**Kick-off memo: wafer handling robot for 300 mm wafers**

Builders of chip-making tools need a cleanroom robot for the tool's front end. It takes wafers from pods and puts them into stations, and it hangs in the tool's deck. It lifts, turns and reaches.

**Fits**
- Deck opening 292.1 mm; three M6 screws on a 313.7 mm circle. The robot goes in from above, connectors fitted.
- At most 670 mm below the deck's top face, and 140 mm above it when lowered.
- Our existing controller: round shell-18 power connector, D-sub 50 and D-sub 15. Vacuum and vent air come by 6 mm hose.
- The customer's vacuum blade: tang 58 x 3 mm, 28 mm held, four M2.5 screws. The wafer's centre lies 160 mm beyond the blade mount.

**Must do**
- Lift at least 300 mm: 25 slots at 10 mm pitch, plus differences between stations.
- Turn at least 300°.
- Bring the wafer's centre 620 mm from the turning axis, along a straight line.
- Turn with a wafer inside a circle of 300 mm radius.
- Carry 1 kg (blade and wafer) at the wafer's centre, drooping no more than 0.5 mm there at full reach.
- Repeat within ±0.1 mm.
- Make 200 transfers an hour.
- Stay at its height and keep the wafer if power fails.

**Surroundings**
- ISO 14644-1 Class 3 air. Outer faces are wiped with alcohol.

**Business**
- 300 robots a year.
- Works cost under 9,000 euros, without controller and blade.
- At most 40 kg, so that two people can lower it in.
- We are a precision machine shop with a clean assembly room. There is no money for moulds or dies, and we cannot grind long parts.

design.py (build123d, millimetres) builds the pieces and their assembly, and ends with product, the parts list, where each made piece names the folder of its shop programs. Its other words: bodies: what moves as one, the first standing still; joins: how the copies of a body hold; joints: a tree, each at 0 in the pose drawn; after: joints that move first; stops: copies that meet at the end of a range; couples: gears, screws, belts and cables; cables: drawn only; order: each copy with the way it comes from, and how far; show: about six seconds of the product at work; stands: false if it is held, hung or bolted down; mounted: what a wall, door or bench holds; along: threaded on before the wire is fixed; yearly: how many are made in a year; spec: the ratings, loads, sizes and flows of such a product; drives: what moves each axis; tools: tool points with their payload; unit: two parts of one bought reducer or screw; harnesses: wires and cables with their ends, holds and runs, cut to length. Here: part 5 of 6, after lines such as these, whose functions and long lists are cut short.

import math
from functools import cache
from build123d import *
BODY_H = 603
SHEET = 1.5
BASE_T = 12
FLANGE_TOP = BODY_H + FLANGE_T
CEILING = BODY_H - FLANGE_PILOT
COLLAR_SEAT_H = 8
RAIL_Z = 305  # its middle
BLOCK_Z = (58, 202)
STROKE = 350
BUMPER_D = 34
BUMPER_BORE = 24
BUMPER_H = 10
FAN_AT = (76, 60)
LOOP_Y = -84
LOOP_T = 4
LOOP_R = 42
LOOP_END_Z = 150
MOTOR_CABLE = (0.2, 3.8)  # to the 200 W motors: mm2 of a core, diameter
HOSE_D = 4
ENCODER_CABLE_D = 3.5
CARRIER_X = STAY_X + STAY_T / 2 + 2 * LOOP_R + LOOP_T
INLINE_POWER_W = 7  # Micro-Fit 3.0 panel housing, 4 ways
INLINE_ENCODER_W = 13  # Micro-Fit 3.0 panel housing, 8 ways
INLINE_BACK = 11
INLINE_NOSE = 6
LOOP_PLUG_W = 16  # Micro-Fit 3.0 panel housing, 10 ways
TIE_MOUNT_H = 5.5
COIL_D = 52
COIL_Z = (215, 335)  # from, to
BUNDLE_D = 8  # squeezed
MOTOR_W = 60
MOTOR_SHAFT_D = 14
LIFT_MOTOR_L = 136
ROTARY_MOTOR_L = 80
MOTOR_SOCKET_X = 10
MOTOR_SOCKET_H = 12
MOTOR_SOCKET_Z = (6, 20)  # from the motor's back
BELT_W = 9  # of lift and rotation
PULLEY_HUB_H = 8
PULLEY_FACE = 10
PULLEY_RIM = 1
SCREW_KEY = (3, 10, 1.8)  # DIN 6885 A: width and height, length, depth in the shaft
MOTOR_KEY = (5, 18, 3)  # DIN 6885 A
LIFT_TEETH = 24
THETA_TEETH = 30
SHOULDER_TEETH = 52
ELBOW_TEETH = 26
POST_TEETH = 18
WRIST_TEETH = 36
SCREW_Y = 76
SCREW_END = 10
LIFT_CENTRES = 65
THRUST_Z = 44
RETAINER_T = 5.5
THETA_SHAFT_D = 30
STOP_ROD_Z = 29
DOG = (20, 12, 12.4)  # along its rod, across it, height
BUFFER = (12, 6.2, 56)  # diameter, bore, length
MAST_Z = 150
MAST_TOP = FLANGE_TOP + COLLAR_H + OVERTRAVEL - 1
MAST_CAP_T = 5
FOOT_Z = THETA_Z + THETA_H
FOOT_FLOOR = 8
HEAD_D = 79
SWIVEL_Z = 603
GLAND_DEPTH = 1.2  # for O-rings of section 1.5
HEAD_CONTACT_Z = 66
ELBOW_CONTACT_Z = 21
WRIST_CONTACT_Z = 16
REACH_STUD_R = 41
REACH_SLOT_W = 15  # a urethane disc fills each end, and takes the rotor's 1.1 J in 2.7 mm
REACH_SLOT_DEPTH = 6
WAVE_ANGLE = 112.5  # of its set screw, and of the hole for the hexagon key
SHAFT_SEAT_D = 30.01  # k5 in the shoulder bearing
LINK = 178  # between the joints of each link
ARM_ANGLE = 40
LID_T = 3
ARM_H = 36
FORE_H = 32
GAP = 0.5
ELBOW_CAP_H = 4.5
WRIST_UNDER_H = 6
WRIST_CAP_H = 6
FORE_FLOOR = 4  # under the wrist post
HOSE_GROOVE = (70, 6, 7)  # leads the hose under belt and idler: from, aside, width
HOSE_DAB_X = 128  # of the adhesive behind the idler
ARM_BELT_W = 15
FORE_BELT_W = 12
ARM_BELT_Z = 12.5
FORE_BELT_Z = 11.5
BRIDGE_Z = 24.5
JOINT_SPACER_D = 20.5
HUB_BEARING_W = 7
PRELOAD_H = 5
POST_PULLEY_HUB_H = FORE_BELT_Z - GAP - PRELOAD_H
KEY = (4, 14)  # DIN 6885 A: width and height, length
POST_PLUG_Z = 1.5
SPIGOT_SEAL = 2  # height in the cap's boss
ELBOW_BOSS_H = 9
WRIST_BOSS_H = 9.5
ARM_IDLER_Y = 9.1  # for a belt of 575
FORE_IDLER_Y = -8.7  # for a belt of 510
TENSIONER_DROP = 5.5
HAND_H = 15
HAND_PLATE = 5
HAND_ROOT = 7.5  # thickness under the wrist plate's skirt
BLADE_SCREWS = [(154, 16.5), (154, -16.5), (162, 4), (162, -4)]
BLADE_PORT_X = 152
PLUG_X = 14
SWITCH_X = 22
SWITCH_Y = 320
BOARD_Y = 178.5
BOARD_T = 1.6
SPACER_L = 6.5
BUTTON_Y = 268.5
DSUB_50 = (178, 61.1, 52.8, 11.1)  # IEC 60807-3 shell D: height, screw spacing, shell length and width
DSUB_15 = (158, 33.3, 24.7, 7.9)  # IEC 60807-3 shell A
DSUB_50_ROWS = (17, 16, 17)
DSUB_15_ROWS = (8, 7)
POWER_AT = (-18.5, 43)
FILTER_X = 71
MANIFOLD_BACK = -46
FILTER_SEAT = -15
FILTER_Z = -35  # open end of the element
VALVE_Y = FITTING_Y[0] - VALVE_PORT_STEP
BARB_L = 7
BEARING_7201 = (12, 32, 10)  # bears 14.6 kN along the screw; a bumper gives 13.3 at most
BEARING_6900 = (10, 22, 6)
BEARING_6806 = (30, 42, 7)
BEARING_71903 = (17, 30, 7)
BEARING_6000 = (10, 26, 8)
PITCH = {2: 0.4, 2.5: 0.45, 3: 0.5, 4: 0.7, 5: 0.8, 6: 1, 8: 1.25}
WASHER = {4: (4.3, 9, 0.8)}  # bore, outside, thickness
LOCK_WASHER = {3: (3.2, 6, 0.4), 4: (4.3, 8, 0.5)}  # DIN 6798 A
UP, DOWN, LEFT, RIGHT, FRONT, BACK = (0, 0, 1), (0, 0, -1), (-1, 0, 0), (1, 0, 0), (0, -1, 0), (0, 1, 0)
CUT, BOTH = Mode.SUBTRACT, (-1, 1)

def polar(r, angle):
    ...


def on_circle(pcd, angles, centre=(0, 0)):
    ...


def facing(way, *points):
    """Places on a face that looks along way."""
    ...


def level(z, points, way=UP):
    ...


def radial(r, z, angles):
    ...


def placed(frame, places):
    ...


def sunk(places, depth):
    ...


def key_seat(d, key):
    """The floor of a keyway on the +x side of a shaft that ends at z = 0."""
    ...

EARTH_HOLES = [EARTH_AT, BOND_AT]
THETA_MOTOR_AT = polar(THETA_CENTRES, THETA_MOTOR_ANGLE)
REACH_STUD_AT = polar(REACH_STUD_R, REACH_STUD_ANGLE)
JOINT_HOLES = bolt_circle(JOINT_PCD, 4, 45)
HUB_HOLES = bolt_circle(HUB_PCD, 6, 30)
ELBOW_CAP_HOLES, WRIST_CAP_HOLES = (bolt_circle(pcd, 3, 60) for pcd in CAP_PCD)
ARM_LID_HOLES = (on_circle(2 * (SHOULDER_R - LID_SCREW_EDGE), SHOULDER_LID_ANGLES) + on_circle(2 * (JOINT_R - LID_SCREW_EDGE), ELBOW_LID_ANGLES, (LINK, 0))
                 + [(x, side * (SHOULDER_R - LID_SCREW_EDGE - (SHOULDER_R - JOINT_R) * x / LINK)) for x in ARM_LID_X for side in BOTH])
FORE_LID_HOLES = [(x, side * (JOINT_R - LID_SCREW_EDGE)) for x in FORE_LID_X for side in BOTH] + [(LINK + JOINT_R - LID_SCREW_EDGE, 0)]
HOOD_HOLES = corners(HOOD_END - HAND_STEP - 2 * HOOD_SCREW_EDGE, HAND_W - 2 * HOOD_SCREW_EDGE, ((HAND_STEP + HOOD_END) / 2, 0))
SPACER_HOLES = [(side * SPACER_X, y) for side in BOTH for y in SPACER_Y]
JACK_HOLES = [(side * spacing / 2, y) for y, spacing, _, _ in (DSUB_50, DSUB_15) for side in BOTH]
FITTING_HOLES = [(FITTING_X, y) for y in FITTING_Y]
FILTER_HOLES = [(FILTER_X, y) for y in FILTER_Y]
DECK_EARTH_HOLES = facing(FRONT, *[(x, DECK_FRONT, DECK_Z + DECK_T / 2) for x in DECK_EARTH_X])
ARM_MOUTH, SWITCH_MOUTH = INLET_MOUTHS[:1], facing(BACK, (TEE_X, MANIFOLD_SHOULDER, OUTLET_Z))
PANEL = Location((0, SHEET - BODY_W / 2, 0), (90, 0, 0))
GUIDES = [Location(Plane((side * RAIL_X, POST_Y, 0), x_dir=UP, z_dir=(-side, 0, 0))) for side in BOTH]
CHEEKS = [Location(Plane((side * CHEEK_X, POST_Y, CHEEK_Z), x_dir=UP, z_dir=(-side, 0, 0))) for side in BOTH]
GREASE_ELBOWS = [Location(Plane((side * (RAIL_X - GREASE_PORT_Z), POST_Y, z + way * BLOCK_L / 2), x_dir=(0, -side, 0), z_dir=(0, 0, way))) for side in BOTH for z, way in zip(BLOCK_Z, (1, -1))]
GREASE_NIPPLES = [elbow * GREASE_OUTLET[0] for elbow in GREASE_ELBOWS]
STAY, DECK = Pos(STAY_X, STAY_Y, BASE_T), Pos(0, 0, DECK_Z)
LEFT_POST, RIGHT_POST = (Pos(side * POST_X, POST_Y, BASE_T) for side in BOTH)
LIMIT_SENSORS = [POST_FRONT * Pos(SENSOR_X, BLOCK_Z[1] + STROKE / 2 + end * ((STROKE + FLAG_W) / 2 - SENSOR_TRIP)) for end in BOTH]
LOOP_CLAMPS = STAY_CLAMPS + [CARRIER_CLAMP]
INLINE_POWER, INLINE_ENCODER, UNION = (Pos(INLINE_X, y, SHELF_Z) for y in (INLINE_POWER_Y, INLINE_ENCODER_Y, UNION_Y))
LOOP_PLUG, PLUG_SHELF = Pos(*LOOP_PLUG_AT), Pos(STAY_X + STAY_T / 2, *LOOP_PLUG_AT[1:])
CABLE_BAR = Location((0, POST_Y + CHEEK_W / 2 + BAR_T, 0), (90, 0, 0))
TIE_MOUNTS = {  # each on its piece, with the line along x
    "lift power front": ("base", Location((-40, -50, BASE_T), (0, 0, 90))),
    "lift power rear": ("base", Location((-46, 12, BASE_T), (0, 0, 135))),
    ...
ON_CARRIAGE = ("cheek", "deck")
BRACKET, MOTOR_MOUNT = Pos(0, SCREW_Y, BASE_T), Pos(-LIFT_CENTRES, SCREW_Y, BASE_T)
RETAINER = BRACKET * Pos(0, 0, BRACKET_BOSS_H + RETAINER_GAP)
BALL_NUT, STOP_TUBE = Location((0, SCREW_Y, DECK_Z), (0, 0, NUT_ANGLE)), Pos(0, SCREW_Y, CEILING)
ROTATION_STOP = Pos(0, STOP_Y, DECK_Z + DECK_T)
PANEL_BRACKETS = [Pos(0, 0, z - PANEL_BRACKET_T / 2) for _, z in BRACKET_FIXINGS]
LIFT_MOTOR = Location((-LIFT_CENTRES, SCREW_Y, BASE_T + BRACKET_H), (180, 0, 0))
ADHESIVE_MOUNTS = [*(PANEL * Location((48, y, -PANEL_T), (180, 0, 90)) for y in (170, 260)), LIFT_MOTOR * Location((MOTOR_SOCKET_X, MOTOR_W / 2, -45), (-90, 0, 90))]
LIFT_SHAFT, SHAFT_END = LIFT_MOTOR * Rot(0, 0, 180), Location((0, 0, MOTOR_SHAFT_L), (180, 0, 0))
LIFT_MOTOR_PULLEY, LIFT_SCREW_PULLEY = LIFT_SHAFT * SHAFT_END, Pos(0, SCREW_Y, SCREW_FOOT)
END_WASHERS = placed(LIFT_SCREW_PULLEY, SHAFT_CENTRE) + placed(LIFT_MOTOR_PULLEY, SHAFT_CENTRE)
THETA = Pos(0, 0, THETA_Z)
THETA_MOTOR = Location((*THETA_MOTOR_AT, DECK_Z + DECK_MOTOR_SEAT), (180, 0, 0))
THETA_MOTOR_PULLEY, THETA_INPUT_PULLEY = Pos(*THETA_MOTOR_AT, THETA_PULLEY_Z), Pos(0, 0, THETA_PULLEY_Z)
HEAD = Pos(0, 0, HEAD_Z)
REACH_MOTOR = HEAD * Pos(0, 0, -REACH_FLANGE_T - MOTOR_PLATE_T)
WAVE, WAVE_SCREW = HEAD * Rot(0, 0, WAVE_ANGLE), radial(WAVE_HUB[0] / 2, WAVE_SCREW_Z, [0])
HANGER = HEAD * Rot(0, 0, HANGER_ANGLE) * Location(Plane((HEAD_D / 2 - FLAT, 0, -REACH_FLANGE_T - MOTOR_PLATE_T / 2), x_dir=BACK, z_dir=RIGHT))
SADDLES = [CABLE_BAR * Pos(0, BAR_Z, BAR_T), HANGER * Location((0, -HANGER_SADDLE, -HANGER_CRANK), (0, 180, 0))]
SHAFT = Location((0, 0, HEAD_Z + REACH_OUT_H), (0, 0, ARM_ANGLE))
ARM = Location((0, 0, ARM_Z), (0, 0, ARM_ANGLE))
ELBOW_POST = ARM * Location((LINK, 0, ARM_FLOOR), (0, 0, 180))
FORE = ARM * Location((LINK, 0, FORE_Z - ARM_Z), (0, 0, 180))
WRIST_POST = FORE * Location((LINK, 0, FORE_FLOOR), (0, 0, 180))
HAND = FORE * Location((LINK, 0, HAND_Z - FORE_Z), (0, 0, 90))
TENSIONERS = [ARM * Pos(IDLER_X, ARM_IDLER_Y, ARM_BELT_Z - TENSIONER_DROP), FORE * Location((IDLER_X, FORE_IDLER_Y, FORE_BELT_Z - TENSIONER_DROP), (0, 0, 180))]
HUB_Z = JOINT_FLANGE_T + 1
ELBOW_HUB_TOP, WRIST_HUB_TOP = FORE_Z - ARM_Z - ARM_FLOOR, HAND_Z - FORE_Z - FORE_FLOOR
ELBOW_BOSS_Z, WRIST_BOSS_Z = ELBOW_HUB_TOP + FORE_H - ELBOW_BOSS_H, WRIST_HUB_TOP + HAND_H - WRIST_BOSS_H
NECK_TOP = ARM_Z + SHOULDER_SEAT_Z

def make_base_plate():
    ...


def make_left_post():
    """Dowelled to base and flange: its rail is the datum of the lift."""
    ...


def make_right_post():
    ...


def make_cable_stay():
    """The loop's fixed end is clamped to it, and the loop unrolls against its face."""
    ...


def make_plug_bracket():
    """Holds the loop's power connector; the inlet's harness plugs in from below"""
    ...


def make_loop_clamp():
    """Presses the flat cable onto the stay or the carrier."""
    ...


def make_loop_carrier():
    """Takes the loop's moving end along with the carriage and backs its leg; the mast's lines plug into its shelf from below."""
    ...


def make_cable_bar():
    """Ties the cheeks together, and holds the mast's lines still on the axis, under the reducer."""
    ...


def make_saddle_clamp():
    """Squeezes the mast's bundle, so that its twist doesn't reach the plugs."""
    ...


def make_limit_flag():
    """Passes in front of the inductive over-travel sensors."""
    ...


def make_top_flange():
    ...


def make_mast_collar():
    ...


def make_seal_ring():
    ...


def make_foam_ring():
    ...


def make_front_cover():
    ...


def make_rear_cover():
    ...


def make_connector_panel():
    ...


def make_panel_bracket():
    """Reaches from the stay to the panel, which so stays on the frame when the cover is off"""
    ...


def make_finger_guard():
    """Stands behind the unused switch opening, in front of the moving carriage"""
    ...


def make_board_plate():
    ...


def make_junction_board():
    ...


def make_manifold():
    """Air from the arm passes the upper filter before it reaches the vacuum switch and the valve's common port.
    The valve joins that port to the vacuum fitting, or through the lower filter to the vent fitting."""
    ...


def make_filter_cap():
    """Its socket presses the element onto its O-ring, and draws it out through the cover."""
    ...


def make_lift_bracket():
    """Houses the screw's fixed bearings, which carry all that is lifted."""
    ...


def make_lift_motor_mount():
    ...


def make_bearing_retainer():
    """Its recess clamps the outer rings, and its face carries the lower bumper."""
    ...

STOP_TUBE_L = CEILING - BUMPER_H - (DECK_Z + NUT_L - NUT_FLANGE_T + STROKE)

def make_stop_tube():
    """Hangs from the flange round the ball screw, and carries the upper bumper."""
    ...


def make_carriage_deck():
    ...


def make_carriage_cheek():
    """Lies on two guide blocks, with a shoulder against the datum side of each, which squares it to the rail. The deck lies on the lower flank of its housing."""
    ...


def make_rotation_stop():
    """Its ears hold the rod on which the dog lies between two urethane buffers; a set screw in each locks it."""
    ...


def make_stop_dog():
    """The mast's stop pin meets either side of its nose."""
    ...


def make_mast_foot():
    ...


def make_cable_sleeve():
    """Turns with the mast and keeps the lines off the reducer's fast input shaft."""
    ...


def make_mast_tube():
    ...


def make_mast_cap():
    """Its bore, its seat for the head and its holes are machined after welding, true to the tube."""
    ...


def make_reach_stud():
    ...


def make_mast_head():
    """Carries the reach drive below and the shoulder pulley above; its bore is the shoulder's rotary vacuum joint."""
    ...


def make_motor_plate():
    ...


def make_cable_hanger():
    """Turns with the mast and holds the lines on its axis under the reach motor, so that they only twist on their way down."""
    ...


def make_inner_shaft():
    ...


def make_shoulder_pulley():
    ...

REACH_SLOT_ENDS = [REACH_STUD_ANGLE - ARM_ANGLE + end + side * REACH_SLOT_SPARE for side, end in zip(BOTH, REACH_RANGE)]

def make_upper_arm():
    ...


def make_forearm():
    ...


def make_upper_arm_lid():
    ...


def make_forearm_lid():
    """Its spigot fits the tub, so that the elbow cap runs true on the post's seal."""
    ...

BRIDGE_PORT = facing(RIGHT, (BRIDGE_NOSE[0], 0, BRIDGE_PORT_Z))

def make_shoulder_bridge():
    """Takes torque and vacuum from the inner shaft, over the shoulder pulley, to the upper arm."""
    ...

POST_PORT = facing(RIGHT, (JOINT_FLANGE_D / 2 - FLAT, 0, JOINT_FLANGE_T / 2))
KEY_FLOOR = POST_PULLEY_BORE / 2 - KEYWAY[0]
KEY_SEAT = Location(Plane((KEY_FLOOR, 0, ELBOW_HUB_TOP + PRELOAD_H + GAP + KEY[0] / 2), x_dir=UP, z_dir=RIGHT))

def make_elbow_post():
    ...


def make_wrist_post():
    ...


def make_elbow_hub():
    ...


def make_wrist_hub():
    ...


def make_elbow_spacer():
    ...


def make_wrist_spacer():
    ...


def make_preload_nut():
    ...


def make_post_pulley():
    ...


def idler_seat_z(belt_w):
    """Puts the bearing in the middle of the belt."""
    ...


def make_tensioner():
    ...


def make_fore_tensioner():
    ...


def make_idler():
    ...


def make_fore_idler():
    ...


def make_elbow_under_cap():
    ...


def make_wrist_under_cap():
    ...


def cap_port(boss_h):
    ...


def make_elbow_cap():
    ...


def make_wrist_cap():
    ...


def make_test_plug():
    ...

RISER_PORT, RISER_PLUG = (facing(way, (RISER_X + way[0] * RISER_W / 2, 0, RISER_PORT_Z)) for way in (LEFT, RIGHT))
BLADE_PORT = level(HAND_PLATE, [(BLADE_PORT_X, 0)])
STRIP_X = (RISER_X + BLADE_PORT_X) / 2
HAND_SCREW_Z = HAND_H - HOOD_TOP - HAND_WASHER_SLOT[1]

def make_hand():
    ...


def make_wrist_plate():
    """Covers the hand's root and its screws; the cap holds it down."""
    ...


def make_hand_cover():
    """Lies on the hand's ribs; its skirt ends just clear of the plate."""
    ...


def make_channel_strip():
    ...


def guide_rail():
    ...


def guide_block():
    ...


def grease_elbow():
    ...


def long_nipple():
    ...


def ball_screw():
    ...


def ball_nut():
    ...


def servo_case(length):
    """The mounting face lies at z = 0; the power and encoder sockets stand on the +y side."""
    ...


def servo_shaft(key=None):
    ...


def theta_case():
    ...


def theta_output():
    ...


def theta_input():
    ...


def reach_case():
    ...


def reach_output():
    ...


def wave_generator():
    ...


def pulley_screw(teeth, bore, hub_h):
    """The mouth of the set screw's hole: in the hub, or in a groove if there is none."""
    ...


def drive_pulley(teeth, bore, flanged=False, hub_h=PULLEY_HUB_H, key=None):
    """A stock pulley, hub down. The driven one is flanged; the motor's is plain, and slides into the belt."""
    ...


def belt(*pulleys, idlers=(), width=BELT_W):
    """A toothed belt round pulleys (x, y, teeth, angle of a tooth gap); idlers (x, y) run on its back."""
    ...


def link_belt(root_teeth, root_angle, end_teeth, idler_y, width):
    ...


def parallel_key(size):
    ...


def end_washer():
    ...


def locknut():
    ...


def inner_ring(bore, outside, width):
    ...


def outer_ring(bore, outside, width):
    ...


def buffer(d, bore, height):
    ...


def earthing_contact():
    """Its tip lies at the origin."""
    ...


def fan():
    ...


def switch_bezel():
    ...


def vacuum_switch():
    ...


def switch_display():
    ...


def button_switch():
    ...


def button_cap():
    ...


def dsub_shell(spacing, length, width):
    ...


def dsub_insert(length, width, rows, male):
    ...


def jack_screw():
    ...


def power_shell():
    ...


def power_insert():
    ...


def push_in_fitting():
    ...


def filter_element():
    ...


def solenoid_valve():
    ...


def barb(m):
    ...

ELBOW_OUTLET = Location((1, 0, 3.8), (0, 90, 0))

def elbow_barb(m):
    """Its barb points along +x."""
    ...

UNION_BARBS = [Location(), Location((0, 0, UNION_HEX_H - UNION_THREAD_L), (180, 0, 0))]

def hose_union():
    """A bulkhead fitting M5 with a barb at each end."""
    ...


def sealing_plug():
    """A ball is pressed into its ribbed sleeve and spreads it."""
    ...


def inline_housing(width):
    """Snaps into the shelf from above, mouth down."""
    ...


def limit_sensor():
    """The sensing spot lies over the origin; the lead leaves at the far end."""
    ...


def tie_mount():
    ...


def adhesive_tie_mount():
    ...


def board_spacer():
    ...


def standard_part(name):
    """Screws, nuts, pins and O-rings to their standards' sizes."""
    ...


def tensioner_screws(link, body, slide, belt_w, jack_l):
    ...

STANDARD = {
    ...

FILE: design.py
    "Post pulley set screw": ("ISO4026 M3x4", "upper arm", placed(FORE, radial(KEY_FLOOR + KEY[0] + 4, PRELOAD_H + POST_PULLEY_HUB_H / 2, [0]))),
    **tensioner_screws("Upper", "upper arm", TENSIONERS[0], ARM_BELT_W, 12),
    "Upper lid screw": ("ISO10642 M2x8", "upper arm", placed(ARM, level(ARM_H, ARM_LID_HOLES))),
    "Forearm screw": ("ISO4762 M4x12", "forearm", placed(FORE, level(FORE_FLOOR, HUB_HOLES))),
    "Wrist post screw": ("ISO10642 M4x16", "forearm", placed(WRIST_POST, level(-FORE_FLOOR - WRIST_UNDER_H, JOINT_HOLES, DOWN))),
    "Wrist O-ring": ("ORING 7.5x1.5", "hand", [WRIST_POST * Pos(0, 0, WRIST_BOSS_Z + SPIGOT_SEAL)]),
    **tensioner_screws("Fore", "forearm", TENSIONERS[1], FORE_BELT_W, 6),
    "Fore lid screw": ("ISO10642 M2x8", "forearm", placed(FORE, level(FORE_H, FORE_LID_HOLES))),
    "Elbow cap screw": ("ISO10642 M2.5x8", "forearm", placed(FORE, level(FORE_H + ELBOW_CAP_H, ELBOW_CAP_HOLES))),
    "Hand washer": ("ISO7089 M4", "hand", placed(HAND, level(HAND_SCREW_Z, HUB_HOLES))),
    "Hand screw": ("ISO4762 M4x16", "hand", placed(HAND, level(HAND_SCREW_Z + WASHER[4][2], HUB_HOLES))),
    "Wrist cap screw": ("ISO10642 M2.5x14", "hand", placed(HAND, level(HAND_H + WRIST_CAP_H, WRIST_CAP_HOLES))),
    "Hand cover screw": ("ISO10642 M2x8", "hand", placed(HAND, level(HAND_H, HOOD_HOLES))),
    "Blade screw": ("ISO4762 M2.5x5", "hand", placed(HAND, level(HAND_PLATE, BLADE_SCREWS))),  # they keep the bare seat's threads clean; a blade 3 thick takes M2.5x8
    "Riser plug": ("ISO4026 M3x3", "hand", placed(HAND, RISER_PLUG)),
    "Blade O-ring": ("ORING 4x1", "hand", [HAND * Pos(BLADE_PORT_X, 0, HAND_PLATE - 0.3)]),
    "Test plug O-ring": ("ORING 10x1.5", "hand", [HAND * Pos(PLUG_X, 0, HAND_H + WRIST_CAP_H - GLAND_DEPTH / 2)]),
}


def standard(name):
    size, _, places = STANDARD[name]
    return [place * standard_part(size) for place in places]


def several(piece, places):
    return [place * piece for place in places]


BUMPER_SEATS = [RETAINER * Pos(0, 0, RETAINER_T), STOP_TUBE * Pos(0, 0, -STOP_TUBE_L - BUMPER_H)]
ROTATION_BUFFERS = [ROTATION_STOP * place for side in BOTH for place in facing((side, 0, 0), (side * DOG[0] / 2, 0, STOP_ROD_Z))]
REACH_BUFFERS = placed(ARM, level(0, on_circle(2 * REACH_STUD_R, REACH_SLOT_ENDS)))
ELBOW_HUB, WRIST_HUB = ELBOW_POST * Pos(0, 0, HUB_Z), HAND * Pos(0, 0, HUB_Z - WRIST_HUB_TOP)
CONTACTS = [seat * radial(d / 2, z, [0])[0] for seat, d, z in ((HEAD, SHAFT_SEAT_D, HEAD_CONTACT_Z), (ELBOW_HUB, JOINT_SPACER_D, ELBOW_CONTACT_Z), (WRIST_HUB, JOINT_SPACER_D, WRIST_CONTACT_Z))]
THRUST_BEARINGS = [Pos(0, SCREW_Y, THRUST_Z + BEARING_7201[2] * k) for k in range(2)]
JOINT_BEARINGS = [axle * Pos(0, 0, z) for axle, top in ((ELBOW_POST, ELBOW_HUB_TOP), (WRIST_POST, WRIST_HUB_TOP)) for z in (HUB_Z, top - HUB_BEARING_W)]
IDLER_BEARINGS = [slide * Pos(0, 0, idler_seat_z(belt_w)) for slide, belt_w in zip(TENSIONERS, (ARM_BELT_W, FORE_BELT_W))]
ARM_BARBS = (placed(ARM * Pos(0, 0, BRIDGE_Z), BRIDGE_PORT) + placed(ELBOW_POST, POST_PORT) + placed(FORE * Pos(0, 0, FORE_H), cap_port(ELBOW_BOSS_H))
             + placed(WRIST_POST, POST_PORT) + placed(HAND * Pos(0, 0, HAND_H), cap_port(WRIST_BOSS_H)) + placed(HAND, RISER_PORT))
MANIFOLD_BARB, SWITCH_BARB = PANEL * Location(Plane(ARM_MOUTH[0].position, x_dir=FRONT, z_dir=LEFT)), PANEL * SWITCH_MOUTH[0]

HEAD_BARB = Location((HEAD_D / 2 - GAP, 0, SWIVEL_Z), (0, 90, 0))
VACUUM_BARBS = [SWITCH_BARB, MANIFOLD_BARB * ELBOW_OUTLET, *placed(UNION, UNION_BARBS), HEAD_BARB * ELBOW_OUTLET, *ARM_BARBS]
VACUUM_MOUTHS = sunk(VACUUM_BARBS, -BARB_L) + placed(HAND, BLADE_PORT)
BELT_ON_PULLEY = Pos(0, 0, PULLEY_RIM + (PULLEY_FACE - BELT_W) / 2)
SWITCH = PANEL * Pos(-SWITCH_X, SWITCH_Y)
BUTTON = PANEL * Pos(0, BUTTON_Y, -SPACER_L)

# ---------------------------------------------------------------- assembly

if __name__ == "__main__":
    assembly = Compound(children=[
        Location() * make_base_plate(),  # Base plate-1
        LEFT_POST * make_left_post(),  # Left post-1
        RIGHT_POST * make_right_post(),  # Right post-1
        STAY * make_cable_stay(),  # Cable stay-1
        PLUG_SHELF * make_plug_bracket(),  # Plug bracket-1
        LOOP_PLUG * inline_housing(LOOP_PLUG_W),  # Loop power connector-1
        Pos(0, 0, BODY_H) * make_top_flange(),  # Top flange-1
        Pos(0, 0, FLANGE_TOP) * make_mast_collar(),  # Mast collar-1
        Pos(0, 0, FLANGE_TOP - COLLAR_SEAT_H) * make_seal_ring(),  # Seal ring-1
        Pos(0, 0, FLANGE_TOP - COLLAR_SEAT_H) * make_foam_ring(),  # Foam ring-1
        Location() * make_front_cover(),  # Front cover-1
        Location() * make_rear_cover(),  # Rear cover-1
        *several(guide_rail(), [guide * Pos(RAIL_Z, 0) for guide in GUIDES]),  # Guide rail
        *several(guide_block(), [guide * Pos(z, 0) * Rot(0, 0, 180 * k) for guide in GUIDES for k, z in enumerate(BLOCK_Z)]),  # Guide block
        *several(grease_elbow(), GREASE_ELBOWS),  # Grease elbow
        *several(long_nipple(), GREASE_NIPPLES),  # Grease nipple
        STOP_TUBE * make_stop_tube(),  # Stop tube-1
        *several(buffer(BUMPER_D, BUMPER_BORE, BUMPER_H), BUMPER_SEATS),  # Bumper
        Pos(*FAN_AT, BASE_T) * fan(),  # Fan-1
        *several(limit_sensor(), LIMIT_SENSORS),  # Limit sensor
        *several(make_loop_clamp(), LOOP_CLAMPS),  # Loop clamp
        *several(tie_mount(), [place for _, place in TIE_MOUNTS.values()]),  # Tie mount
        *several(adhesive_tie_mount(), ADHESIVE_MOUNTS),  # Adhesive tie mount

        PANEL * make_connector_panel(),  # Connector panel-1
        *several(make_panel_bracket(), PANEL_BRACKETS),  # Panel bracket
        PANEL * make_finger_guard(),  # Finger guard-1
        PANEL * make_board_plate(),  # Board plate-1
        PANEL * Pos(0, BOARD_Y, -SPACER_L - BOARD_T) * make_junction_board(),  # Junction board-1
        *several(board_spacer(), placed(PANEL, level(-SPACER_L, SPACER_HOLES))),  # Board spacer
        SWITCH * switch_bezel(),  # Vacuum switch bezel-1
        SWITCH * vacuum_switch(),  # Vacuum switch-1
        SWITCH * switch_display(),  # Vacuum switch display-1
        BUTTON * button_switch(),  # Brake switch-1
        BUTTON * button_cap(),  # Brake button-1
        PANEL * Pos(0, DSUB_50[0]) * dsub_shell(*DSUB_50[1:]),  # Signal connector shell-1
        PANEL * Pos(0, DSUB_50[0]) * dsub_insert(*DSUB_50[2:], DSUB_50_ROWS, True),  # Signal connector insert-1
        PANEL * Pos(0, DSUB_15[0]) * dsub_shell(*DSUB_15[1:]),  # Auxiliary connector shell-1
        PANEL * Pos(0, DSUB_15[0]) * dsub_insert(*DSUB_15[2:], DSUB_15_ROWS, False),  # Auxiliary connector insert-1
        *several(jack_screw(), placed(PANEL, level(SHEET, JACK_HOLES))),  # Jack screw
        PANEL * Pos(*POWER_AT) * power_shell(),  # Power connector shell-1
        PANEL * Pos(*POWER_AT) * power_insert(),  # Power connector insert-1
        PANEL * make_manifold(),  # Manifold-1
        *several(make_filter_cap(), placed(PANEL, level(FILTER_SEAT, FILTER_HOLES))),  # Filter cap
        *several(filter_element(), placed(PANEL, level(FILTER_Z, FILTER_HOLES))),  # Filter element
        *several(push_in_fitting(), placed(PANEL, level(0, FITTING_HOLES))),  # Push-in fitting
        PANEL * Pos(FILTER_X, VALVE_Y, MANIFOLD_BACK) * solenoid_valve(),  # Solenoid valve-1
        MANIFOLD_BARB * elbow_barb(5),  # Manifold barb-1
        SWITCH_BARB * barb(5),  # Branch barb-1

        BRACKET * make_lift_bracket(),  # Lift bracket-1
        MOTOR_MOUNT * make_lift_motor_mount(),  # Lift motor mount-1
        RETAINER * make_bearing_retainer(),  # Bearing retainer-1
        *several(outer_ring(*BEARING_7201), THRUST_BEARINGS),  # Thrust bearing outer
        *several(inner_ring(*BEARING_7201), THRUST_BEARINGS),  # Thrust bearing inner
        Pos(0, SCREW_Y, CEILING) * outer_ring(*BEARING_6900),  # Top bearing outer-1
        Pos(0, SCREW_Y, CEILING) * inner_ring(*BEARING_6900),  # Top bearing inner-1
        LIFT_SCREW_PULLEY * ball_screw(),  # Ball screw-1
        Location((0, SCREW_Y, THRUST_Z), (180, 0, 0)) * locknut(),  # Thrust nut-1
        BALL_NUT * ball_nut(),  # Ball nut-1
        LIFT_MOTOR * servo_case(LIFT_MOTOR_L),  # Lift motor case-1
        LIFT_SHAFT * servo_shaft(MOTOR_KEY),  # Lift motor shaft-1
        LIFT_MOTOR_PULLEY * drive_pulley(LIFT_TEETH, MOTOR_SHAFT_D, key=MOTOR_KEY),  # Lift motor pulley-1
        LIFT_MOTOR_PULLEY * key_seat(MOTOR_SHAFT_D, MOTOR_KEY) * parallel_key(MOTOR_KEY),  # Drive key-1
        LIFT_SCREW_PULLEY * drive_pulley(LIFT_TEETH, SCREW_END, flanged=True, hub_h=0, key=SCREW_KEY),  # Lift screw pulley-1
        LIFT_SCREW_PULLEY * key_seat(SCREW_END, SCREW_KEY) * parallel_key(SCREW_KEY),  # Spindle key-1
        *several(end_washer(), END_WASHERS),  # End washer
        LIFT_SCREW_PULLEY * BELT_ON_PULLEY * belt((0, 0, LIFT_TEETH, 0), (-LIFT_CENTRES, 0, LIFT_TEETH, 0)),  # Lift belt-1

        DECK * make_carriage_deck(),  # Carriage deck-1
        Location() * make_loop_carrier(),  # Loop carrier-1
        INLINE_POWER * inline_housing(INLINE_POWER_W),  # Mast power connector-1
        INLINE_ENCODER * inline_housing(INLINE_ENCODER_W),  # Mast encoder connector-1
        UNION * hose_union(),  # Hose union-1
        CABLE_BAR * make_cable_bar(),  # Cable bar-1
        *several(make_saddle_clamp(), SADDLES),  # Saddle clamp
        Location() * make_limit_flag(),  # Limit flag-1
        *several(make_carriage_cheek(), CHEEKS),  # Carriage cheek
        ROTATION_STOP * make_rotation_stop(),  # Rotation stop-1
        ROTATION_STOP * make_stop_dog(),  # Stop dog-1
        *several(buffer(*BUFFER), ROTATION_BUFFERS),  # Rotation buffer
        THETA * theta_case(),  # Rotation reducer case-1
        THETA * theta_output(),  # Rotation reducer output-1
        THETA * theta_input(),  # Rotation reducer input-1
        THETA_MOTOR * servo_case(ROTARY_MOTOR_L),  # Rotation motor case-1
        THETA_MOTOR * servo_shaft(),  # Rotation motor shaft-1
        THETA_MOTOR_PULLEY * drive_pulley(THETA_TEETH, MOTOR_SHAFT_D),  # Rotation motor pulley-1
        THETA_INPUT_PULLEY * drive_pulley(THETA_TEETH, THETA_SHAFT_D, flanged=True),  # Rotation input pulley-1
        THETA_INPUT_PULLEY * Pos(0, 0, PULLEY_HUB_H) * BELT_ON_PULLEY * belt((0, 0, THETA_TEETH, 0), (*THETA_MOTOR_AT, THETA_TEETH, 0)),  # Rotation belt-1

        Pos(0, 0, FOOT_Z) * make_mast_foot(),  # Mast foot-1
        Pos(0, 0, FOOT_Z + FOOT_FLOOR) * make_cable_sleeve(),  # Cable sleeve-1
        Pos(0, 0, MAST_Z) * make_mast_tube(),  # Mast tube-1
        Pos(0, 0, MAST_TOP - MAST_CAP_T) * make_mast_cap(),  # Mast cap-1
        Pos(*REACH_STUD_AT, MAST_TOP) * make_reach_stud(),  # Reach stud-1
        HEAD * make_mast_head(),  # Mast head-1
        HEAD_BARB * elbow_barb(3),  # Head barb-1
        HEAD * reach_case(),  # Reach reducer case-1
        SHAFT * reach_output(),  # Reach reducer output-1
        WAVE * wave_generator(),  # Reach reducer input-1
        REACH_MOTOR * make_motor_plate(),  # Motor plate-1
        HANGER * make_cable_hanger(),  # Cable hanger-1
        REACH_MOTOR * servo_case(ROTARY_MOTOR_L),  # Reach motor case-1
        REACH_MOTOR * Rot(0, 0, WAVE_ANGLE) * servo_shaft(),  # Reach motor shaft-1
        SHAFT * make_inner_shaft(),  # Inner shaft-1
        Pos(0, 0, NECK_TOP - BEARING_6806[2]) * outer_ring(*BEARING_6806),  # Shoulder bearing outer-1
        Pos(0, 0, NECK_TOP - BEARING_6806[2]) * inner_ring(*BEARING_6806),  # Shoulder bearing inner-1
        Pos(0, 0, NECK_TOP) * make_shoulder_pulley(),  # Shoulder pulley-1

        ARM * make_upper_arm(),  # Upper arm-1
        *several(buffer(REACH_SLOT_W, 0, REACH_SLOT_DEPTH), REACH_BUFFERS),  # Reach buffer
        *several(earthing_contact(), CONTACTS),  # Earthing contact
        ARM * Pos(0, 0, ARM_H - LID_T) * make_upper_arm_lid(),  # Upper arm lid-1
        ARM * Pos(0, 0, BRIDGE_Z) * make_shoulder_bridge(),  # Shoulder bridge-1
        ARM * Pos(LINK, 0) * make_elbow_under_cap(),  # Elbow under cap-1
        ARM * Pos(0, 0, ARM_BELT_Z) * link_belt(SHOULDER_TEETH, -ARM_ANGLE, ELBOW_TEETH, ARM_IDLER_Y, ARM_BELT_W),  # Upper arm belt-1
        ELBOW_POST * make_elbow_post(),  # Elbow post-1
        ELBOW_HUB * make_elbow_hub(),  # Elbow hub-1
        ELBOW_POST * Pos(0, 0, HUB_Z + HUB_BEARING_W) * make_elbow_spacer(),  # Elbow spacer-1
        ELBOW_POST * KEY_SEAT * parallel_key(KEY),  # Post key-1
        FORE * Pos(0, 0, PRELOAD_H) * make_post_pulley(),  # Post pulley-1
        FORE * make_forearm(),  # Forearm-1
        FORE * Pos(0, 0, FORE_H - LID_T) * make_forearm_lid(),  # Forearm lid-1
        FORE * Pos(0, 0, FORE_H) * make_elbow_cap(),  # Elbow cap-1
        FORE * Pos(LINK, 0) * make_wrist_under_cap(),  # Wrist under cap-1
        FORE * Pos(0, 0, FORE_BELT_Z) * link_belt(POST_TEETH, 0, WRIST_TEETH, FORE_IDLER_Y, FORE_BELT_W),  # Forearm belt-1
        WRIST_POST * make_wrist_post(),  # Wrist post-1
        WRIST_HUB * make_wrist_hub(),  # Wrist hub-1
        WRIST_POST * Pos(0, 0, HUB_Z + HUB_BEARING_W) * make_wrist_spacer(),  # Wrist spacer-1
        *several(make_preload_nut(), [FORE, HAND]),  # Preload nut
        *several(sealing_plug(), sunk([ELBOW_POST, WRIST_POST], -POST_PLUG_Z)),  # Post plug
        *several(outer_ring(*BEARING_71903), JOINT_BEARINGS),  # Joint bearing outer
        *several(inner_ring(*BEARING_71903), JOINT_BEARINGS),  # Joint bearing inner
        TENSIONERS[0] * make_tensioner(),  # Tensioner-1
        TENSIONERS[1] * make_fore_tensioner(),  # Fore tensioner-1
        TENSIONERS[0] * Location((0, 0, TENSIONER_DROP + ARM_BELT_W), (180, 0, 0)) * make_idler(),  # Idler-1
        TENSIONERS[1] * Location((0, 0, TENSIONER_DROP + FORE_BELT_W), (180, 0, 0)) * make_fore_idler(),  # Fore idler-1
        *several(outer_ring(*BEARING_6000), IDLER_BEARINGS),  # Idler bearing outer
        *several(inner_ring(*BEARING_6000), IDLER_BEARINGS),  # Idler bearing inner
        *several(barb(3), ARM_BARBS),  # Arm barb

        HAND * make_hand(),  # Hand-1
        HAND * Pos(0, 0, HAND_PLATE) * make_hand_cover(),  # Hand cover-1
        HAND * Pos(0, 0, HAND_ROOT) * make_wrist_plate(),  # Wrist plate-1
        HAND * Pos(STRIP_X, 0) * make_channel_strip(),  # Channel strip-1
        HAND * Pos(0, 0, HAND_H) * make_wrist_cap(),  # Wrist cap-1
        HAND * Pos(PLUG_X, 0, HAND_H + WRIST_CAP_H) * make_test_plug(),  # Test plug-1

        *standard("Base dowel"),  # Base dowel
        *standard("Flange dowel"),  # Flange dowel
        *standard("Post screw"),  # Post screw
        *standard("Stay screw"),  # Stay screw
        *standard("Flange screw"),  # Flange screw
        *standard("Levelling screw"),  # Levelling screw
        *standard("Collar screw"),  # Collar screw
        *standard("Rail screw"),  # Rail screw
        *standard("Bracket screw"),  # Bracket screw
        *standard("Motor mount screw"),  # Motor mount screw
        *standard("Retainer screw"),  # Retainer screw
        *standard("Stop tube screw"),  # Stop tube screw
        *standard("Lift motor screw"),  # Lift motor screw
        *standard("Fan screw"),  # Fan screw
        *standard("Earth lock washer"),  # Earth lock washer
        *standard("Earth screw"),  # Earth screw
        *standard("Panel earth screw"),  # Panel earth screw
        *standard("Panel earth washer"),  # Panel earth washer
        *standard("Panel earth nut"),  # Panel earth nut
        *standard("Skirt lock washer"),  # Skirt lock washer
        *standard("Stay clamp screw"),  # Stay clamp screw
        *standard("Plug bracket screw"),  # Plug bracket screw
        *standard("Sensor screw"),  # Sensor screw
        *standard("Tie screw"),  # Tie screw
        *standard("Guard nut"),  # Guard nut
        *standard("Guard screw"),  # Guard screw
        *standard("Seam screw"),  # Seam screw
        *standard("Skirt screw"),  # Skirt screw
        *standard("Panel screw"),  # Panel screw
        *standard("Long panel screw"),  # Long panel screw
        *standard("Panel fixing screw"),  # Panel fixing screw
        *standard("Panel bracket screw"),  # Panel bracket screw
        *standard("Plate screw"),  # Plate screw
        *standard("Socket screw"),  # Socket screw
        *standard("Board screw"),  # Board screw
        *standard("Board nut"),  # Board nut
        *standard("Manifold screw"),  # Manifold screw
        *standard("Gallery plug"),  # Gallery plug
        *standard("Valve screw"),  # Valve screw
        *standard("Filter O-ring"),  # Filter O-ring
        *standard("Element O-ring"),  # Element O-ring
        *standard("Screw pulley set screw"),  # Screw pulley set screw
        *standard("Lift pulley set screw"),  # Lift pulley set screw
        *standard("Spindle end screw"),  # Spindle end screw
        *standard("Motor end screw"),  # Motor end screw
        *standard("Block screw"),  # Block screw
        *standard("Deck screw"),  # Deck screw
        *standard("Nut flange screw"),  # Nut flange screw
        *standard("Rotation case screw"),  # Rotation case screw
        *standard("Rotation motor screw"),  # Rotation motor screw
        *standard("Rotation motor washer"),  # Rotation motor washer
        *standard("Rotation motor nut"),  # Rotation motor nut
        *standard("Carrier screw"),  # Carrier screw
        *standard("Deck earth washer"),  # Deck earth washer
        *standard("Deck earth screw"),  # Deck earth screw
        *standard("Carrier clamp screw"),  # Carrier clamp screw
        *standard("Union nut"),  # Union nut
        *standard("Bar screw"),  # Bar screw
        *standard("Lower saddle screw"),  # Lower saddle screw
        *standard("Flag screw"),  # Flag screw
        *standard("Carriage tie screw"),  # Carriage tie screw
        *standard("Stop screw"),  # Stop screw
        *standard("Stop rod"),  # Stop rod
        *standard("Stop rod set screw"),  # Stop rod set screw
        *standard("Input pulley set screw"),  # Input pulley set screw
        *standard("Rotation pulley set screw"),  # Rotation pulley set screw
        *standard("Foot screw"),  # Foot screw
        *standard("Sleeve screw"),  # Sleeve screw
        *standard("Stop pin"),  # Stop pin
        *standard("Mast dowel"),  # Mast dowel
        *standard("Mast screw"),  # Mast screw
        *standard("Head screw"),  # Head screw
        *standard("Reach case screw"),  # Reach case screw
        *standard("Reach motor screw"),  # Reach motor screw
        *standard("Reach input set screw"),  # Reach input set screw
        *standard("Hanger screw"),  # Hanger screw
        *standard("Mast earth screw"),  # Mast earth screw
        *standard("Mast earth washer"),  # Mast earth washer
        *standard("Mast earth nut"),  # Mast earth nut
        *standard("Upper saddle screw"),  # Upper saddle screw
        *standard("Shoulder pulley screw"),  # Shoulder pulley screw
        *standard("Shaft screw"),  # Shaft screw
        *standard("Shaft dowel"),  # Shaft dowel
        *standard("Bridge dowel"),  # Bridge dowel
        *standard("Shoulder O-ring"),  # Shoulder O-ring
        *standard("Bridge O-ring"),  # Bridge O-ring
        *standard("Bridge centre screw"),  # Bridge centre screw
        *standard("Bridge end screw"),  # Bridge end screw
        *standard("Elbow post screw"),  # Elbow post screw
        *standard("Elbow O-ring"),  # Elbow O-ring
        *standard("Post pulley set screw"),  # Post pulley set screw
        *standard("Upper tensioner screw"),  # Upper tensioner screw
        *standard("Upper belt jack screw"),  # Upper belt jack screw
        *standard("Upper idler washer"),  # Upper idler washer
        *standard("Upper idler screw"),  # Upper idler screw
        *standard("Upper lid screw"),  # Upper lid screw
        *standard("Forearm screw"),  # Forearm screw
        *standard("Wrist post screw"),  # Wrist post screw
        *standard("Wrist O-ring"),  # Wrist O-ring
        *standard("Fore tensioner screw"),  # Fore tensioner screw
        *standard("Fore belt jack screw"),  # Fore belt jack screw
        *standard("Fore idler washer"),  # Fore idler washer
        *standard("Fore idler screw"),  # Fore idler screw
        *standard("Fore lid screw"),  # Fore lid screw
        *standard("Elbow cap screw"),  # Elbow cap screw
        *standard("Hand washer"),  # Hand washer
        *standard("Hand screw"),  # Hand screw
        *standard("Wrist cap screw"),  # Wrist cap screw
        *standard("Hand cover screw"),  # Hand cover screw
        *standard("Blade screw"),  # Blade screw
        *standard("Riser plug"),  # Riser plug
        *standard("Blade O-ring"),  # Blade O-ring
        *standard("Test plug O-ring"),  # Test plug O-ring
    ])


# ---------------------------------------------------------------- product

def made(name, material="aluminium 6061-T6", finish="aluminium", **more):
    return {name: {"folder": name.lower().replace(" ", "_"), "material": material, "finish": finish, **more}}


def bought(name, unit, grams, finish="steel", material="steel C45", **more):
    return {name: {"bought": unit, "grams": grams, "finish": finish, "material": material, **more}}


def threads(places, d, depth, pitch=None, male=False):
    return [{"male": male, "d": d, "pitch": pitch or PITCH[d], "from": list(place.position), "to": list(end.position)} for place, end in zip(places, sunk(places, depth))]


def axial_thread(d, top, length, pitch=None, male=True):
    return threads([Pos(0, 0, top)], d, length, pitch, male)


def bearing(name, unit, grams=None):
    if grams is None:
        return {f"{name} {ring}": {"bought": unit} for ring in ("outer", "inner")}
    return bought(f"{name} outer", unit, grams[0], material="bearing steel 100Cr6") | bought(f"{name} inner", unit, grams[1], material="bearing steel 100Cr6")


def servo(name, unit, grams, shaft_grams=80, **shaft):
    return bought(f"{name} case", unit, grams - shaft_grams, "black paint", "aluminium A380") | bought(f"{name} shaft", unit, shaft_grams, **shaft)


def stock_pulley(name, teeth, bore, kind, grams, hub_h=PULLEY_HUB_H):
    mouth = pulley_screw(teeth, bore, hub_h)
    hole = threads(mouth, 4 if hub_h else 3, mouth[0].position.X - bore / 2)
    return bought(name, f"timing pulley HTD 5M, {teeth} teeth, bore {bore}, {kind}", grams, "aluminium", "aluminium 6061-T6", threads=hole)


def copies(name, *numbers):
    return [f"{name}-{k}" for k in numbers]


def one_each(*names):
    return [f"{name}-1" for name in names]


def rings(name, number):
    return [f"{name} outer-{number}", f"{name} inner-{number}"]


def put(what, way=None, travel=60):
    step = {"put": [what] if isinstance(what, str) else what}
    return step | {"from": list(way), "travel": travel} if way else step


def laid(what):
    """An endless belt is opened to a slack loop and laid round its pulleys; an O-ring is folded into its groove."""
    return put(what) | {"in_place": "opened"}


def group(name, *steps):
    return {"group": name, "steps": list(steps)}


def fit(name, *numbers, places=None, travel=40):
    """Steps that bring in screws or fittings along their own axes, one step for each direction."""
    ways = {}
    for k, place in enumerate(places or STANDARD[name][2], 1):
        if not numbers or k in numbers:
            ways.setdefault(tuple(round(v, 5) for v in Plane(place).z_dir), []).append(f"{name}-{k}")
    return [put(names, way, travel) for way, names in ways.items()]


def arm_barb(number):
    return fit("Arm barb", number, places=ARM_BARBS, travel=8)


def post_group(name, number, inward):
    """The blocks are run up the rail while its lower screws go in."""
    blocks, screws = copies("Guide block", 2 * number - 1, 2 * number), copies("Rail screw", *range(10 * number - 9, 10 * number + 1))
    return group(name.lower(), put(f"{name}-1"), put([f"Guide rail-{number}", *blocks], inward),
                 put(screws[5:], inward), put(screws[:5], inward) | {"aside": {runner: [0, 0, STROKE] for runner in blocks}},
                 *fit("Grease elbow", 2 * number - 1, 2 * number, places=GREASE_ELBOWS, travel=10))


def hub_group(name, lower, contact):
    return group(f"{name.lower()} hub", put(f"{name} hub-1"), put(rings("Joint bearing", lower), DOWN), put(f"{name} spacer-1", UP), put(rings("Joint bearing", lower + 1), UP),
                 *fit("Earthing contact", contact, places=CONTACTS))


def axle_group(name, number):
    return group(f"{name.lower()} post", put(f"{name} post-1"), put(f"Post plug-{number}", DOWN), *arm_barb(2 * number))


def tensioner_steps(slide, link):
    return [put(slide, UP), *fit(f"{link} tensioner screw"), *fit(f"{link} belt jack screw")]


def idler_steps(roller, number, link):
    """The belt is laid with 18 or more of slack, and is drawn aside for the idler while the slide is backed off."""
    return [group(f"idler {number}", put(roller), put(rings("Idler bearing", number), DOWN)), put(f"@idler {number}", UP), *fit(f"{link} idler washer"), *fit(f"{link} idler screw")]


def hose_end(on, barb_place):
    return {"on": on, "by": "fitting", "at": list((barb_place * Pos(0, 0, BARB_L)).position), "out": list(Plane(barb_place).z_dir)}


def arm_hose(name, step, first, *via, holds=None, later=None):
    """Each hose of the arm lies still in one link, between two rotary joints; later gives the step after which an end is pushed on."""
    ends = {end: hose_end(f"Arm barb-{k}", ARM_BARBS[k - 1]) for k, end in enumerate(("in", "out"), first)}
    for end, after in (later or {}).items():
        ends[end]["after"] = after
    return {"name": name, "after": step, "ends": ends, "holds": holds or {},
            "runs": [["in", *[list(stage.position) if isinstance(stage, Location) else stage for stage in via], "out"]], "cables": [HOSE]}


def groove_holds(copy, link, floor, idler_y, first_x):
    """Two dabs of adhesive keep a hose down in its groove, under belt and idler."""
    y = -math.copysign(HOSE_GROOVE[1], idler_y)
    return {name: {"by": "glue", "on": copy, "at": list((link * Pos(x, y, floor + HOSE_D / 2)).position), "along": list(Plane(link).x_dir)} for name, x in (("near", first_x), ("far", HOSE_DAB_X))}


def suction(inlet, outlet):
    """The drilled part of the vacuum path from one hose to the next; each mouth looks along its z."""
    inside = Pos(0, 0, -1)
    return {"of": "air", "bar": -0.8, "in": list((inlet * inside).position), "out": list((outlet * inside).position), "bore": 1.2}


def tied(copy, place, height):
    return {"tie": copy, "at": list((place * Pos(0, 0, height)).position), "along": list(Plane(place).x_dir)}


def tie(name, d, aside=0):
    return tied(f"Tie mount-{list(TIE_MOUNTS).index(name) + 1}", TIE_MOUNTS[name][1] * Pos(0, aside), TIE_MOUNT_H + d / 2)


def adhesive_tie(number, d):
    return tied(f"Adhesive tie mount-{number}", ADHESIVE_MOUNTS[number - 1], TIE_MOUNT_H + d / 2)

def bridge_tie(copy, face, d):
    """Round an upright line and the bridge between two slots."""
    return tied(copy, face, d / 2) | {"along": list(UP)}


def tie_numbers(*pieces):
    return [k for k, (on, _) in enumerate(TIE_MOUNTS.values(), 1) if on in pieces]


def tie_steps(piece):
    numbers = tie_numbers(piece)
    screws = fit("Carriage tie screw", *[k - len(STANDARD["Tie screw"][2]) for k in numbers]) if piece in ON_CARRIAGE else fit("Tie screw", *numbers)
    return fit("Tie mount", *numbers, places=[place for _, place in TIE_MOUNTS.values()]) + screws


def loop_hold(number):
    seat = LOOP_CLAMPS[number - 1] * Pos(0, 0, LOOP_T / 2)
    return {"by": f"Loop clamp-{number}", "at": list(seat.position), "along": list(UP), "row": list(BACK)}


def saddle_hold(number):
    return {"by": f"Saddle clamp-{number}", "at": list((SADDLES[number - 1] * Pos(0, 0, BUNDLE_D / 2)).position), "along": list(UP)}


def inline_end(copy, place, plug, shelf="Loop carrier-1"):
    """The loop's half of a connector, which snaps into a shelf."""
    return {"on": shelf, "drawn": copy, "by": plug, "at": list((place * Pos(0, 0, INLINE_BACK)).position), "out": list(UP), "row": list(BACK)}


def inline_plug(copy, place, plug, mate):
    """The half that plugs into a shelf from below."""
    return {"on": copy, "by": plug, "at": list((place * Pos(0, 0, -INLINE_NOSE)).position), "out": list(DOWN), "row": list(BACK), "mates": mate, "after": copy}


def earth_ring(number, out):
    return {"on": f"Earth screw-{number}", "by": "ring M4", "at": [*EARTH_HOLES[number - 1], BASE_T + LOCK_WASHER[4][2]], "out": list(out), "row": list(UP)}


def deck_ring(number, out):
    seat = DECK_EARTH_HOLES[number - 1] * Pos(0, 0, LOCK_WASHER[4][2])
    return {"on": f"Deck earth screw-{number}", "by": "ring M4", "at": list(seat.position), "out": list(out), "row": list(FRONT), "after": f"Deck earth screw-{number}"}


def header(ref):
    return {"board": "Junction board-1", "ref": ref, "after": "@board plate"}


def leads(on, place, out):
    return {"on": on, "by": "lead", "at": list(place.position), "out": list(out)}


def motor_plug(name, socket, plug):
    """Power is on socket -1 and the encoder on socket 1; all plugs hang downward."""
    motor, z = {"Lift": (LIFT_MOTOR, MOTOR_SOCKET_Z[1] - LIFT_MOTOR_L), "Rotation": (THETA_MOTOR, MOTOR_SOCKET_Z[1] - ROTARY_MOTOR_L), "Reach": (REACH_MOTOR, MOTOR_SOCKET_Z[0] - ROTARY_MOTOR_L)}[name]
    mouth = motor * Pos(socket * MOTOR_SOCKET_X, MOTOR_W / 2 + MOTOR_SOCKET_H / 2, z)
    return {"on": f"{name} motor case-1", "by": plug, "at": list(mouth.position), "out": list(DOWN), "row": list(RIGHT)}


def motor_cable(name, first_pin, amps, size=MOTOR_CABLE, to=None, to_pin=1):
    cores = (("U", "red"), ("V", "white"), ("W", "black"), ("PE", "green-yellow"))
    return {"kind": f"4x{size[0]} PTFE robot cable", "d": size[1], "from": "power", "to": to or name,
            "cores": [[f"{name.upper()}_{core}", str(first_pin + k), str(to_pin + k), colour, 0 if core == "PE" else amps] for k, (core, colour) in enumerate(cores)]}


def sensor_cable(name, first_pin):
    cores = (("+24V", "brown"), ("GND", "blue"), (f"LIFT_{name.upper()}", "black"))
    return {"kind": "3x0.14 cable", "d": 2.9, "from": "board", "to": name, "cores": [[net, str(first_pin + k), str(k + 1), colour, 0.01] for k, (net, colour) in enumerate(cores)]}


def encoder_cable(name, pins, source="board"):
    """Three twisted pairs, for supply, battery and data, and the screen's drain wire."""
    cores = (("+5V", "red", 0.1), ("GND", "black", 0.1), ("VBAT", "orange", 0), ("GND", "brown", 0), (f"{name.upper()}_SD+", "blue", 0), (f"{name.upper()}_SD-", "white", 0), ("SCREEN", "grey", 0))
    return {"kind": "3x2x0.08 twisted pair screened robot cable with drain wire", "d": ENCODER_CABLE_D, "from": source, "to": f"{name} encoder",
            "cores": [[net, str(pin), str(k), colour, amps] for k, (pin, (net, colour, amps)) in enumerate(zip(pins, cores), 1)]}


def unit_wires(size, *cores):
    return [[net, f"board.{k}", f"unit.{k}", f"{size} {colour}", amps] for k, (net, colour, amps) in enumerate(cores, 1)]


def hinge(name, on, moves, at, axis=UP, **more):
    return {"name": name, "type": "hinge", "on": on, "moves": moves, "at": list(at.position), "axis": list(axis), **more}


STAINLESS = {"material": "stainless steel 304", "finish": "stainless steel"}
HOSE = {"kind": "PU hose 4x2.5", "d": HOSE_D, "from": "in", "to": "out"}
BRAKE_CABLE = {"kind": "2x0.34 PTFE cable", "d": 3.8, "from": "brake", "to": "lift", "cores": [["BRAKE", "1", "5", "yellow", 0.3], ["GND", "2", "6", "blue", 0.3]]}
SWITCH_CABLE = {"kind": "4x0.14 cable", "d": 3.5, "from": "board", "to": "unit",
                "cores": [["+24V", "1", "1", "brown", 0.04], ["GND", "2", "2", "blue", 0.04], ["WAFER_HELD", "3", "3", "black", 0.01], ["VACUUM_LEVEL", "4", "4", "white", 0]]}
MOTOR_PLUG, ENCODER_PLUG, SUPPLY_PLUG = "Micro-Fit 2x2", "Micro-Fit 2x4", "Micro-Fit 2x5"
WITH_PANEL = {"after": "@panel"}
LOOP_BEND = [[x, LOOP_Y, z] for x, z in on_circle(2 * LOOP_R, (180, 90, 0), (CARRIER_X - LOOP_T / 2 - LOOP_R, LOOP_END_Z + STROKE / 2 + LOOP_R))]
COIL = [[0, 0, FOOT_Z + FOOT_FLOOR]] + [[*polar(COIL_D / 2, 90 * k), COIL_Z[0] + (COIL_Z[1] - COIL_Z[0]) * k / 4] for k in range(5)]
FKM = {"material": "rubber FKM", "finish": "black rubber"}
SHEET_ALLOY, DARK_ANODISED = "aluminium 5052-H32", "#565c5a anodised"
GUIDE_UNIT = "linear ball guide size 20, rail 580 with two blocks, cleanroom grease"
SCREW_UNIT = "ball screw 20 x 5 with flange nut, chrome plated, ends machined"
THETA_UNIT = "strain wave reducer size 20, 50:1, hollow shaft, crossed-roller output bearing"
REACH_UNIT = "strain wave reducer size 17, 100:1, crossed-roller output bearing"
SWITCH_UNIT = "digital vacuum switch 0 to -101 kPa, 24 V 1 W, with panel adapter"
BUTTON_UNIT = "push button switch 12 x 12 for boards, momentary, 24 V 50 mA"
SIGNAL_UNIT, AUXILIARY_UNIT = "D-sub 50 male connector, straight, for boards", "D-sub 15 female connector, straight, for boards"
POWER_UNIT = "circular flange connector shell 18, 19 pins, 250 V 7.5 A"

BODIES = {
    "frame": ["Base plate-1"],
    "carriage": one_each("Carriage deck", "Loop carrier", "Mast power connector", "Mast encoder connector", "Hose union", "Cable bar", "Saddle clamp", "Limit flag",
                         "Rotation stop", "Stop dog", "Ball nut", "Rotation reducer case", "Rotation motor case", "Rotation belt")
    + copies("Carriage cheek", 1, 2) + copies("Rotation buffer", 1, 2) + ["Loop clamp-3"] + copies("Tie mount", *tie_numbers(*ON_CARRIAGE))
    + [copy for name in ("Guide block", "Grease elbow", "Grease nipple") for copy in copies(name, 1, 2, 3, 4)],
    "mast": one_each("Mast tube", "Mast cap", "Mast foot", "Cable sleeve", "Mast head", "Head barb", "Rotation reducer output", "Reach reducer case", "Motor plate",
                     "Reach motor case", "Cable hanger", "Shoulder bearing outer", "Shoulder pulley", "Reach stud", "Earthing contact") + ["Saddle clamp-2"],
    "upper arm": one_each("Upper arm", "Upper arm lid", "Shoulder bridge", "Inner shaft", "Reach reducer output", "Shoulder bearing inner", "Elbow under cap", "Upper arm belt",
                          "Elbow post", "Post plug", "Elbow spacer", "Post key", "Post pulley", "Preload nut", "Tensioner", "Idler bearing inner") + copies("Joint bearing inner", 1, 2)
    + copies("Arm barb", 1, 2) + copies("Reach buffer", 1, 2),
    "forearm": one_each("Forearm", "Forearm lid", "Elbow hub", "Elbow cap", "Wrist under cap", "Forearm belt", "Wrist post", "Wrist spacer")
    + ["Post plug-2", "Preload nut-2", "Fore tensioner-1", "Idler bearing inner-2", "Earthing contact-2"] + copies("Joint bearing outer", 1, 2) + copies("Joint bearing inner", 3, 4) + copies("Arm barb", 3, 4),
    "hand": one_each("Hand", "Hand cover", "Wrist plate", "Channel strip", "Wrist hub", "Wrist cap", "Test plug") + copies("Joint bearing outer", 3, 4) + copies("Arm barb", 5, 6) + ["Earthing contact-3"],
    "lift screw": one_each("Ball screw", "Thrust nut", "Lift screw pulley", "Spindle key", "End washer", "Top bearing inner") + copies("Thrust bearing inner", 1, 2),
    "lift rotor": one_each("Lift motor shaft", "Lift motor pulley", "Drive key") + ["End washer-2"],
    "rotation input": one_each("Rotation reducer input", "Rotation input pulley"),
    "rotation rotor": one_each("Rotation motor shaft", "Rotation motor pulley"),
    "reach rotor": one_each("Reach motor shaft", "Reach reducer input"),
    "upper idler": ["Idler-1", "Idler bearing outer-1"],
    "fore idler": ["Fore idler-1", "Idler bearing outer-2"],
    "button": ["Brake button-1"],
}

product = {
    "name": "300 mm wafer handling robot",
    "yearly": 300,
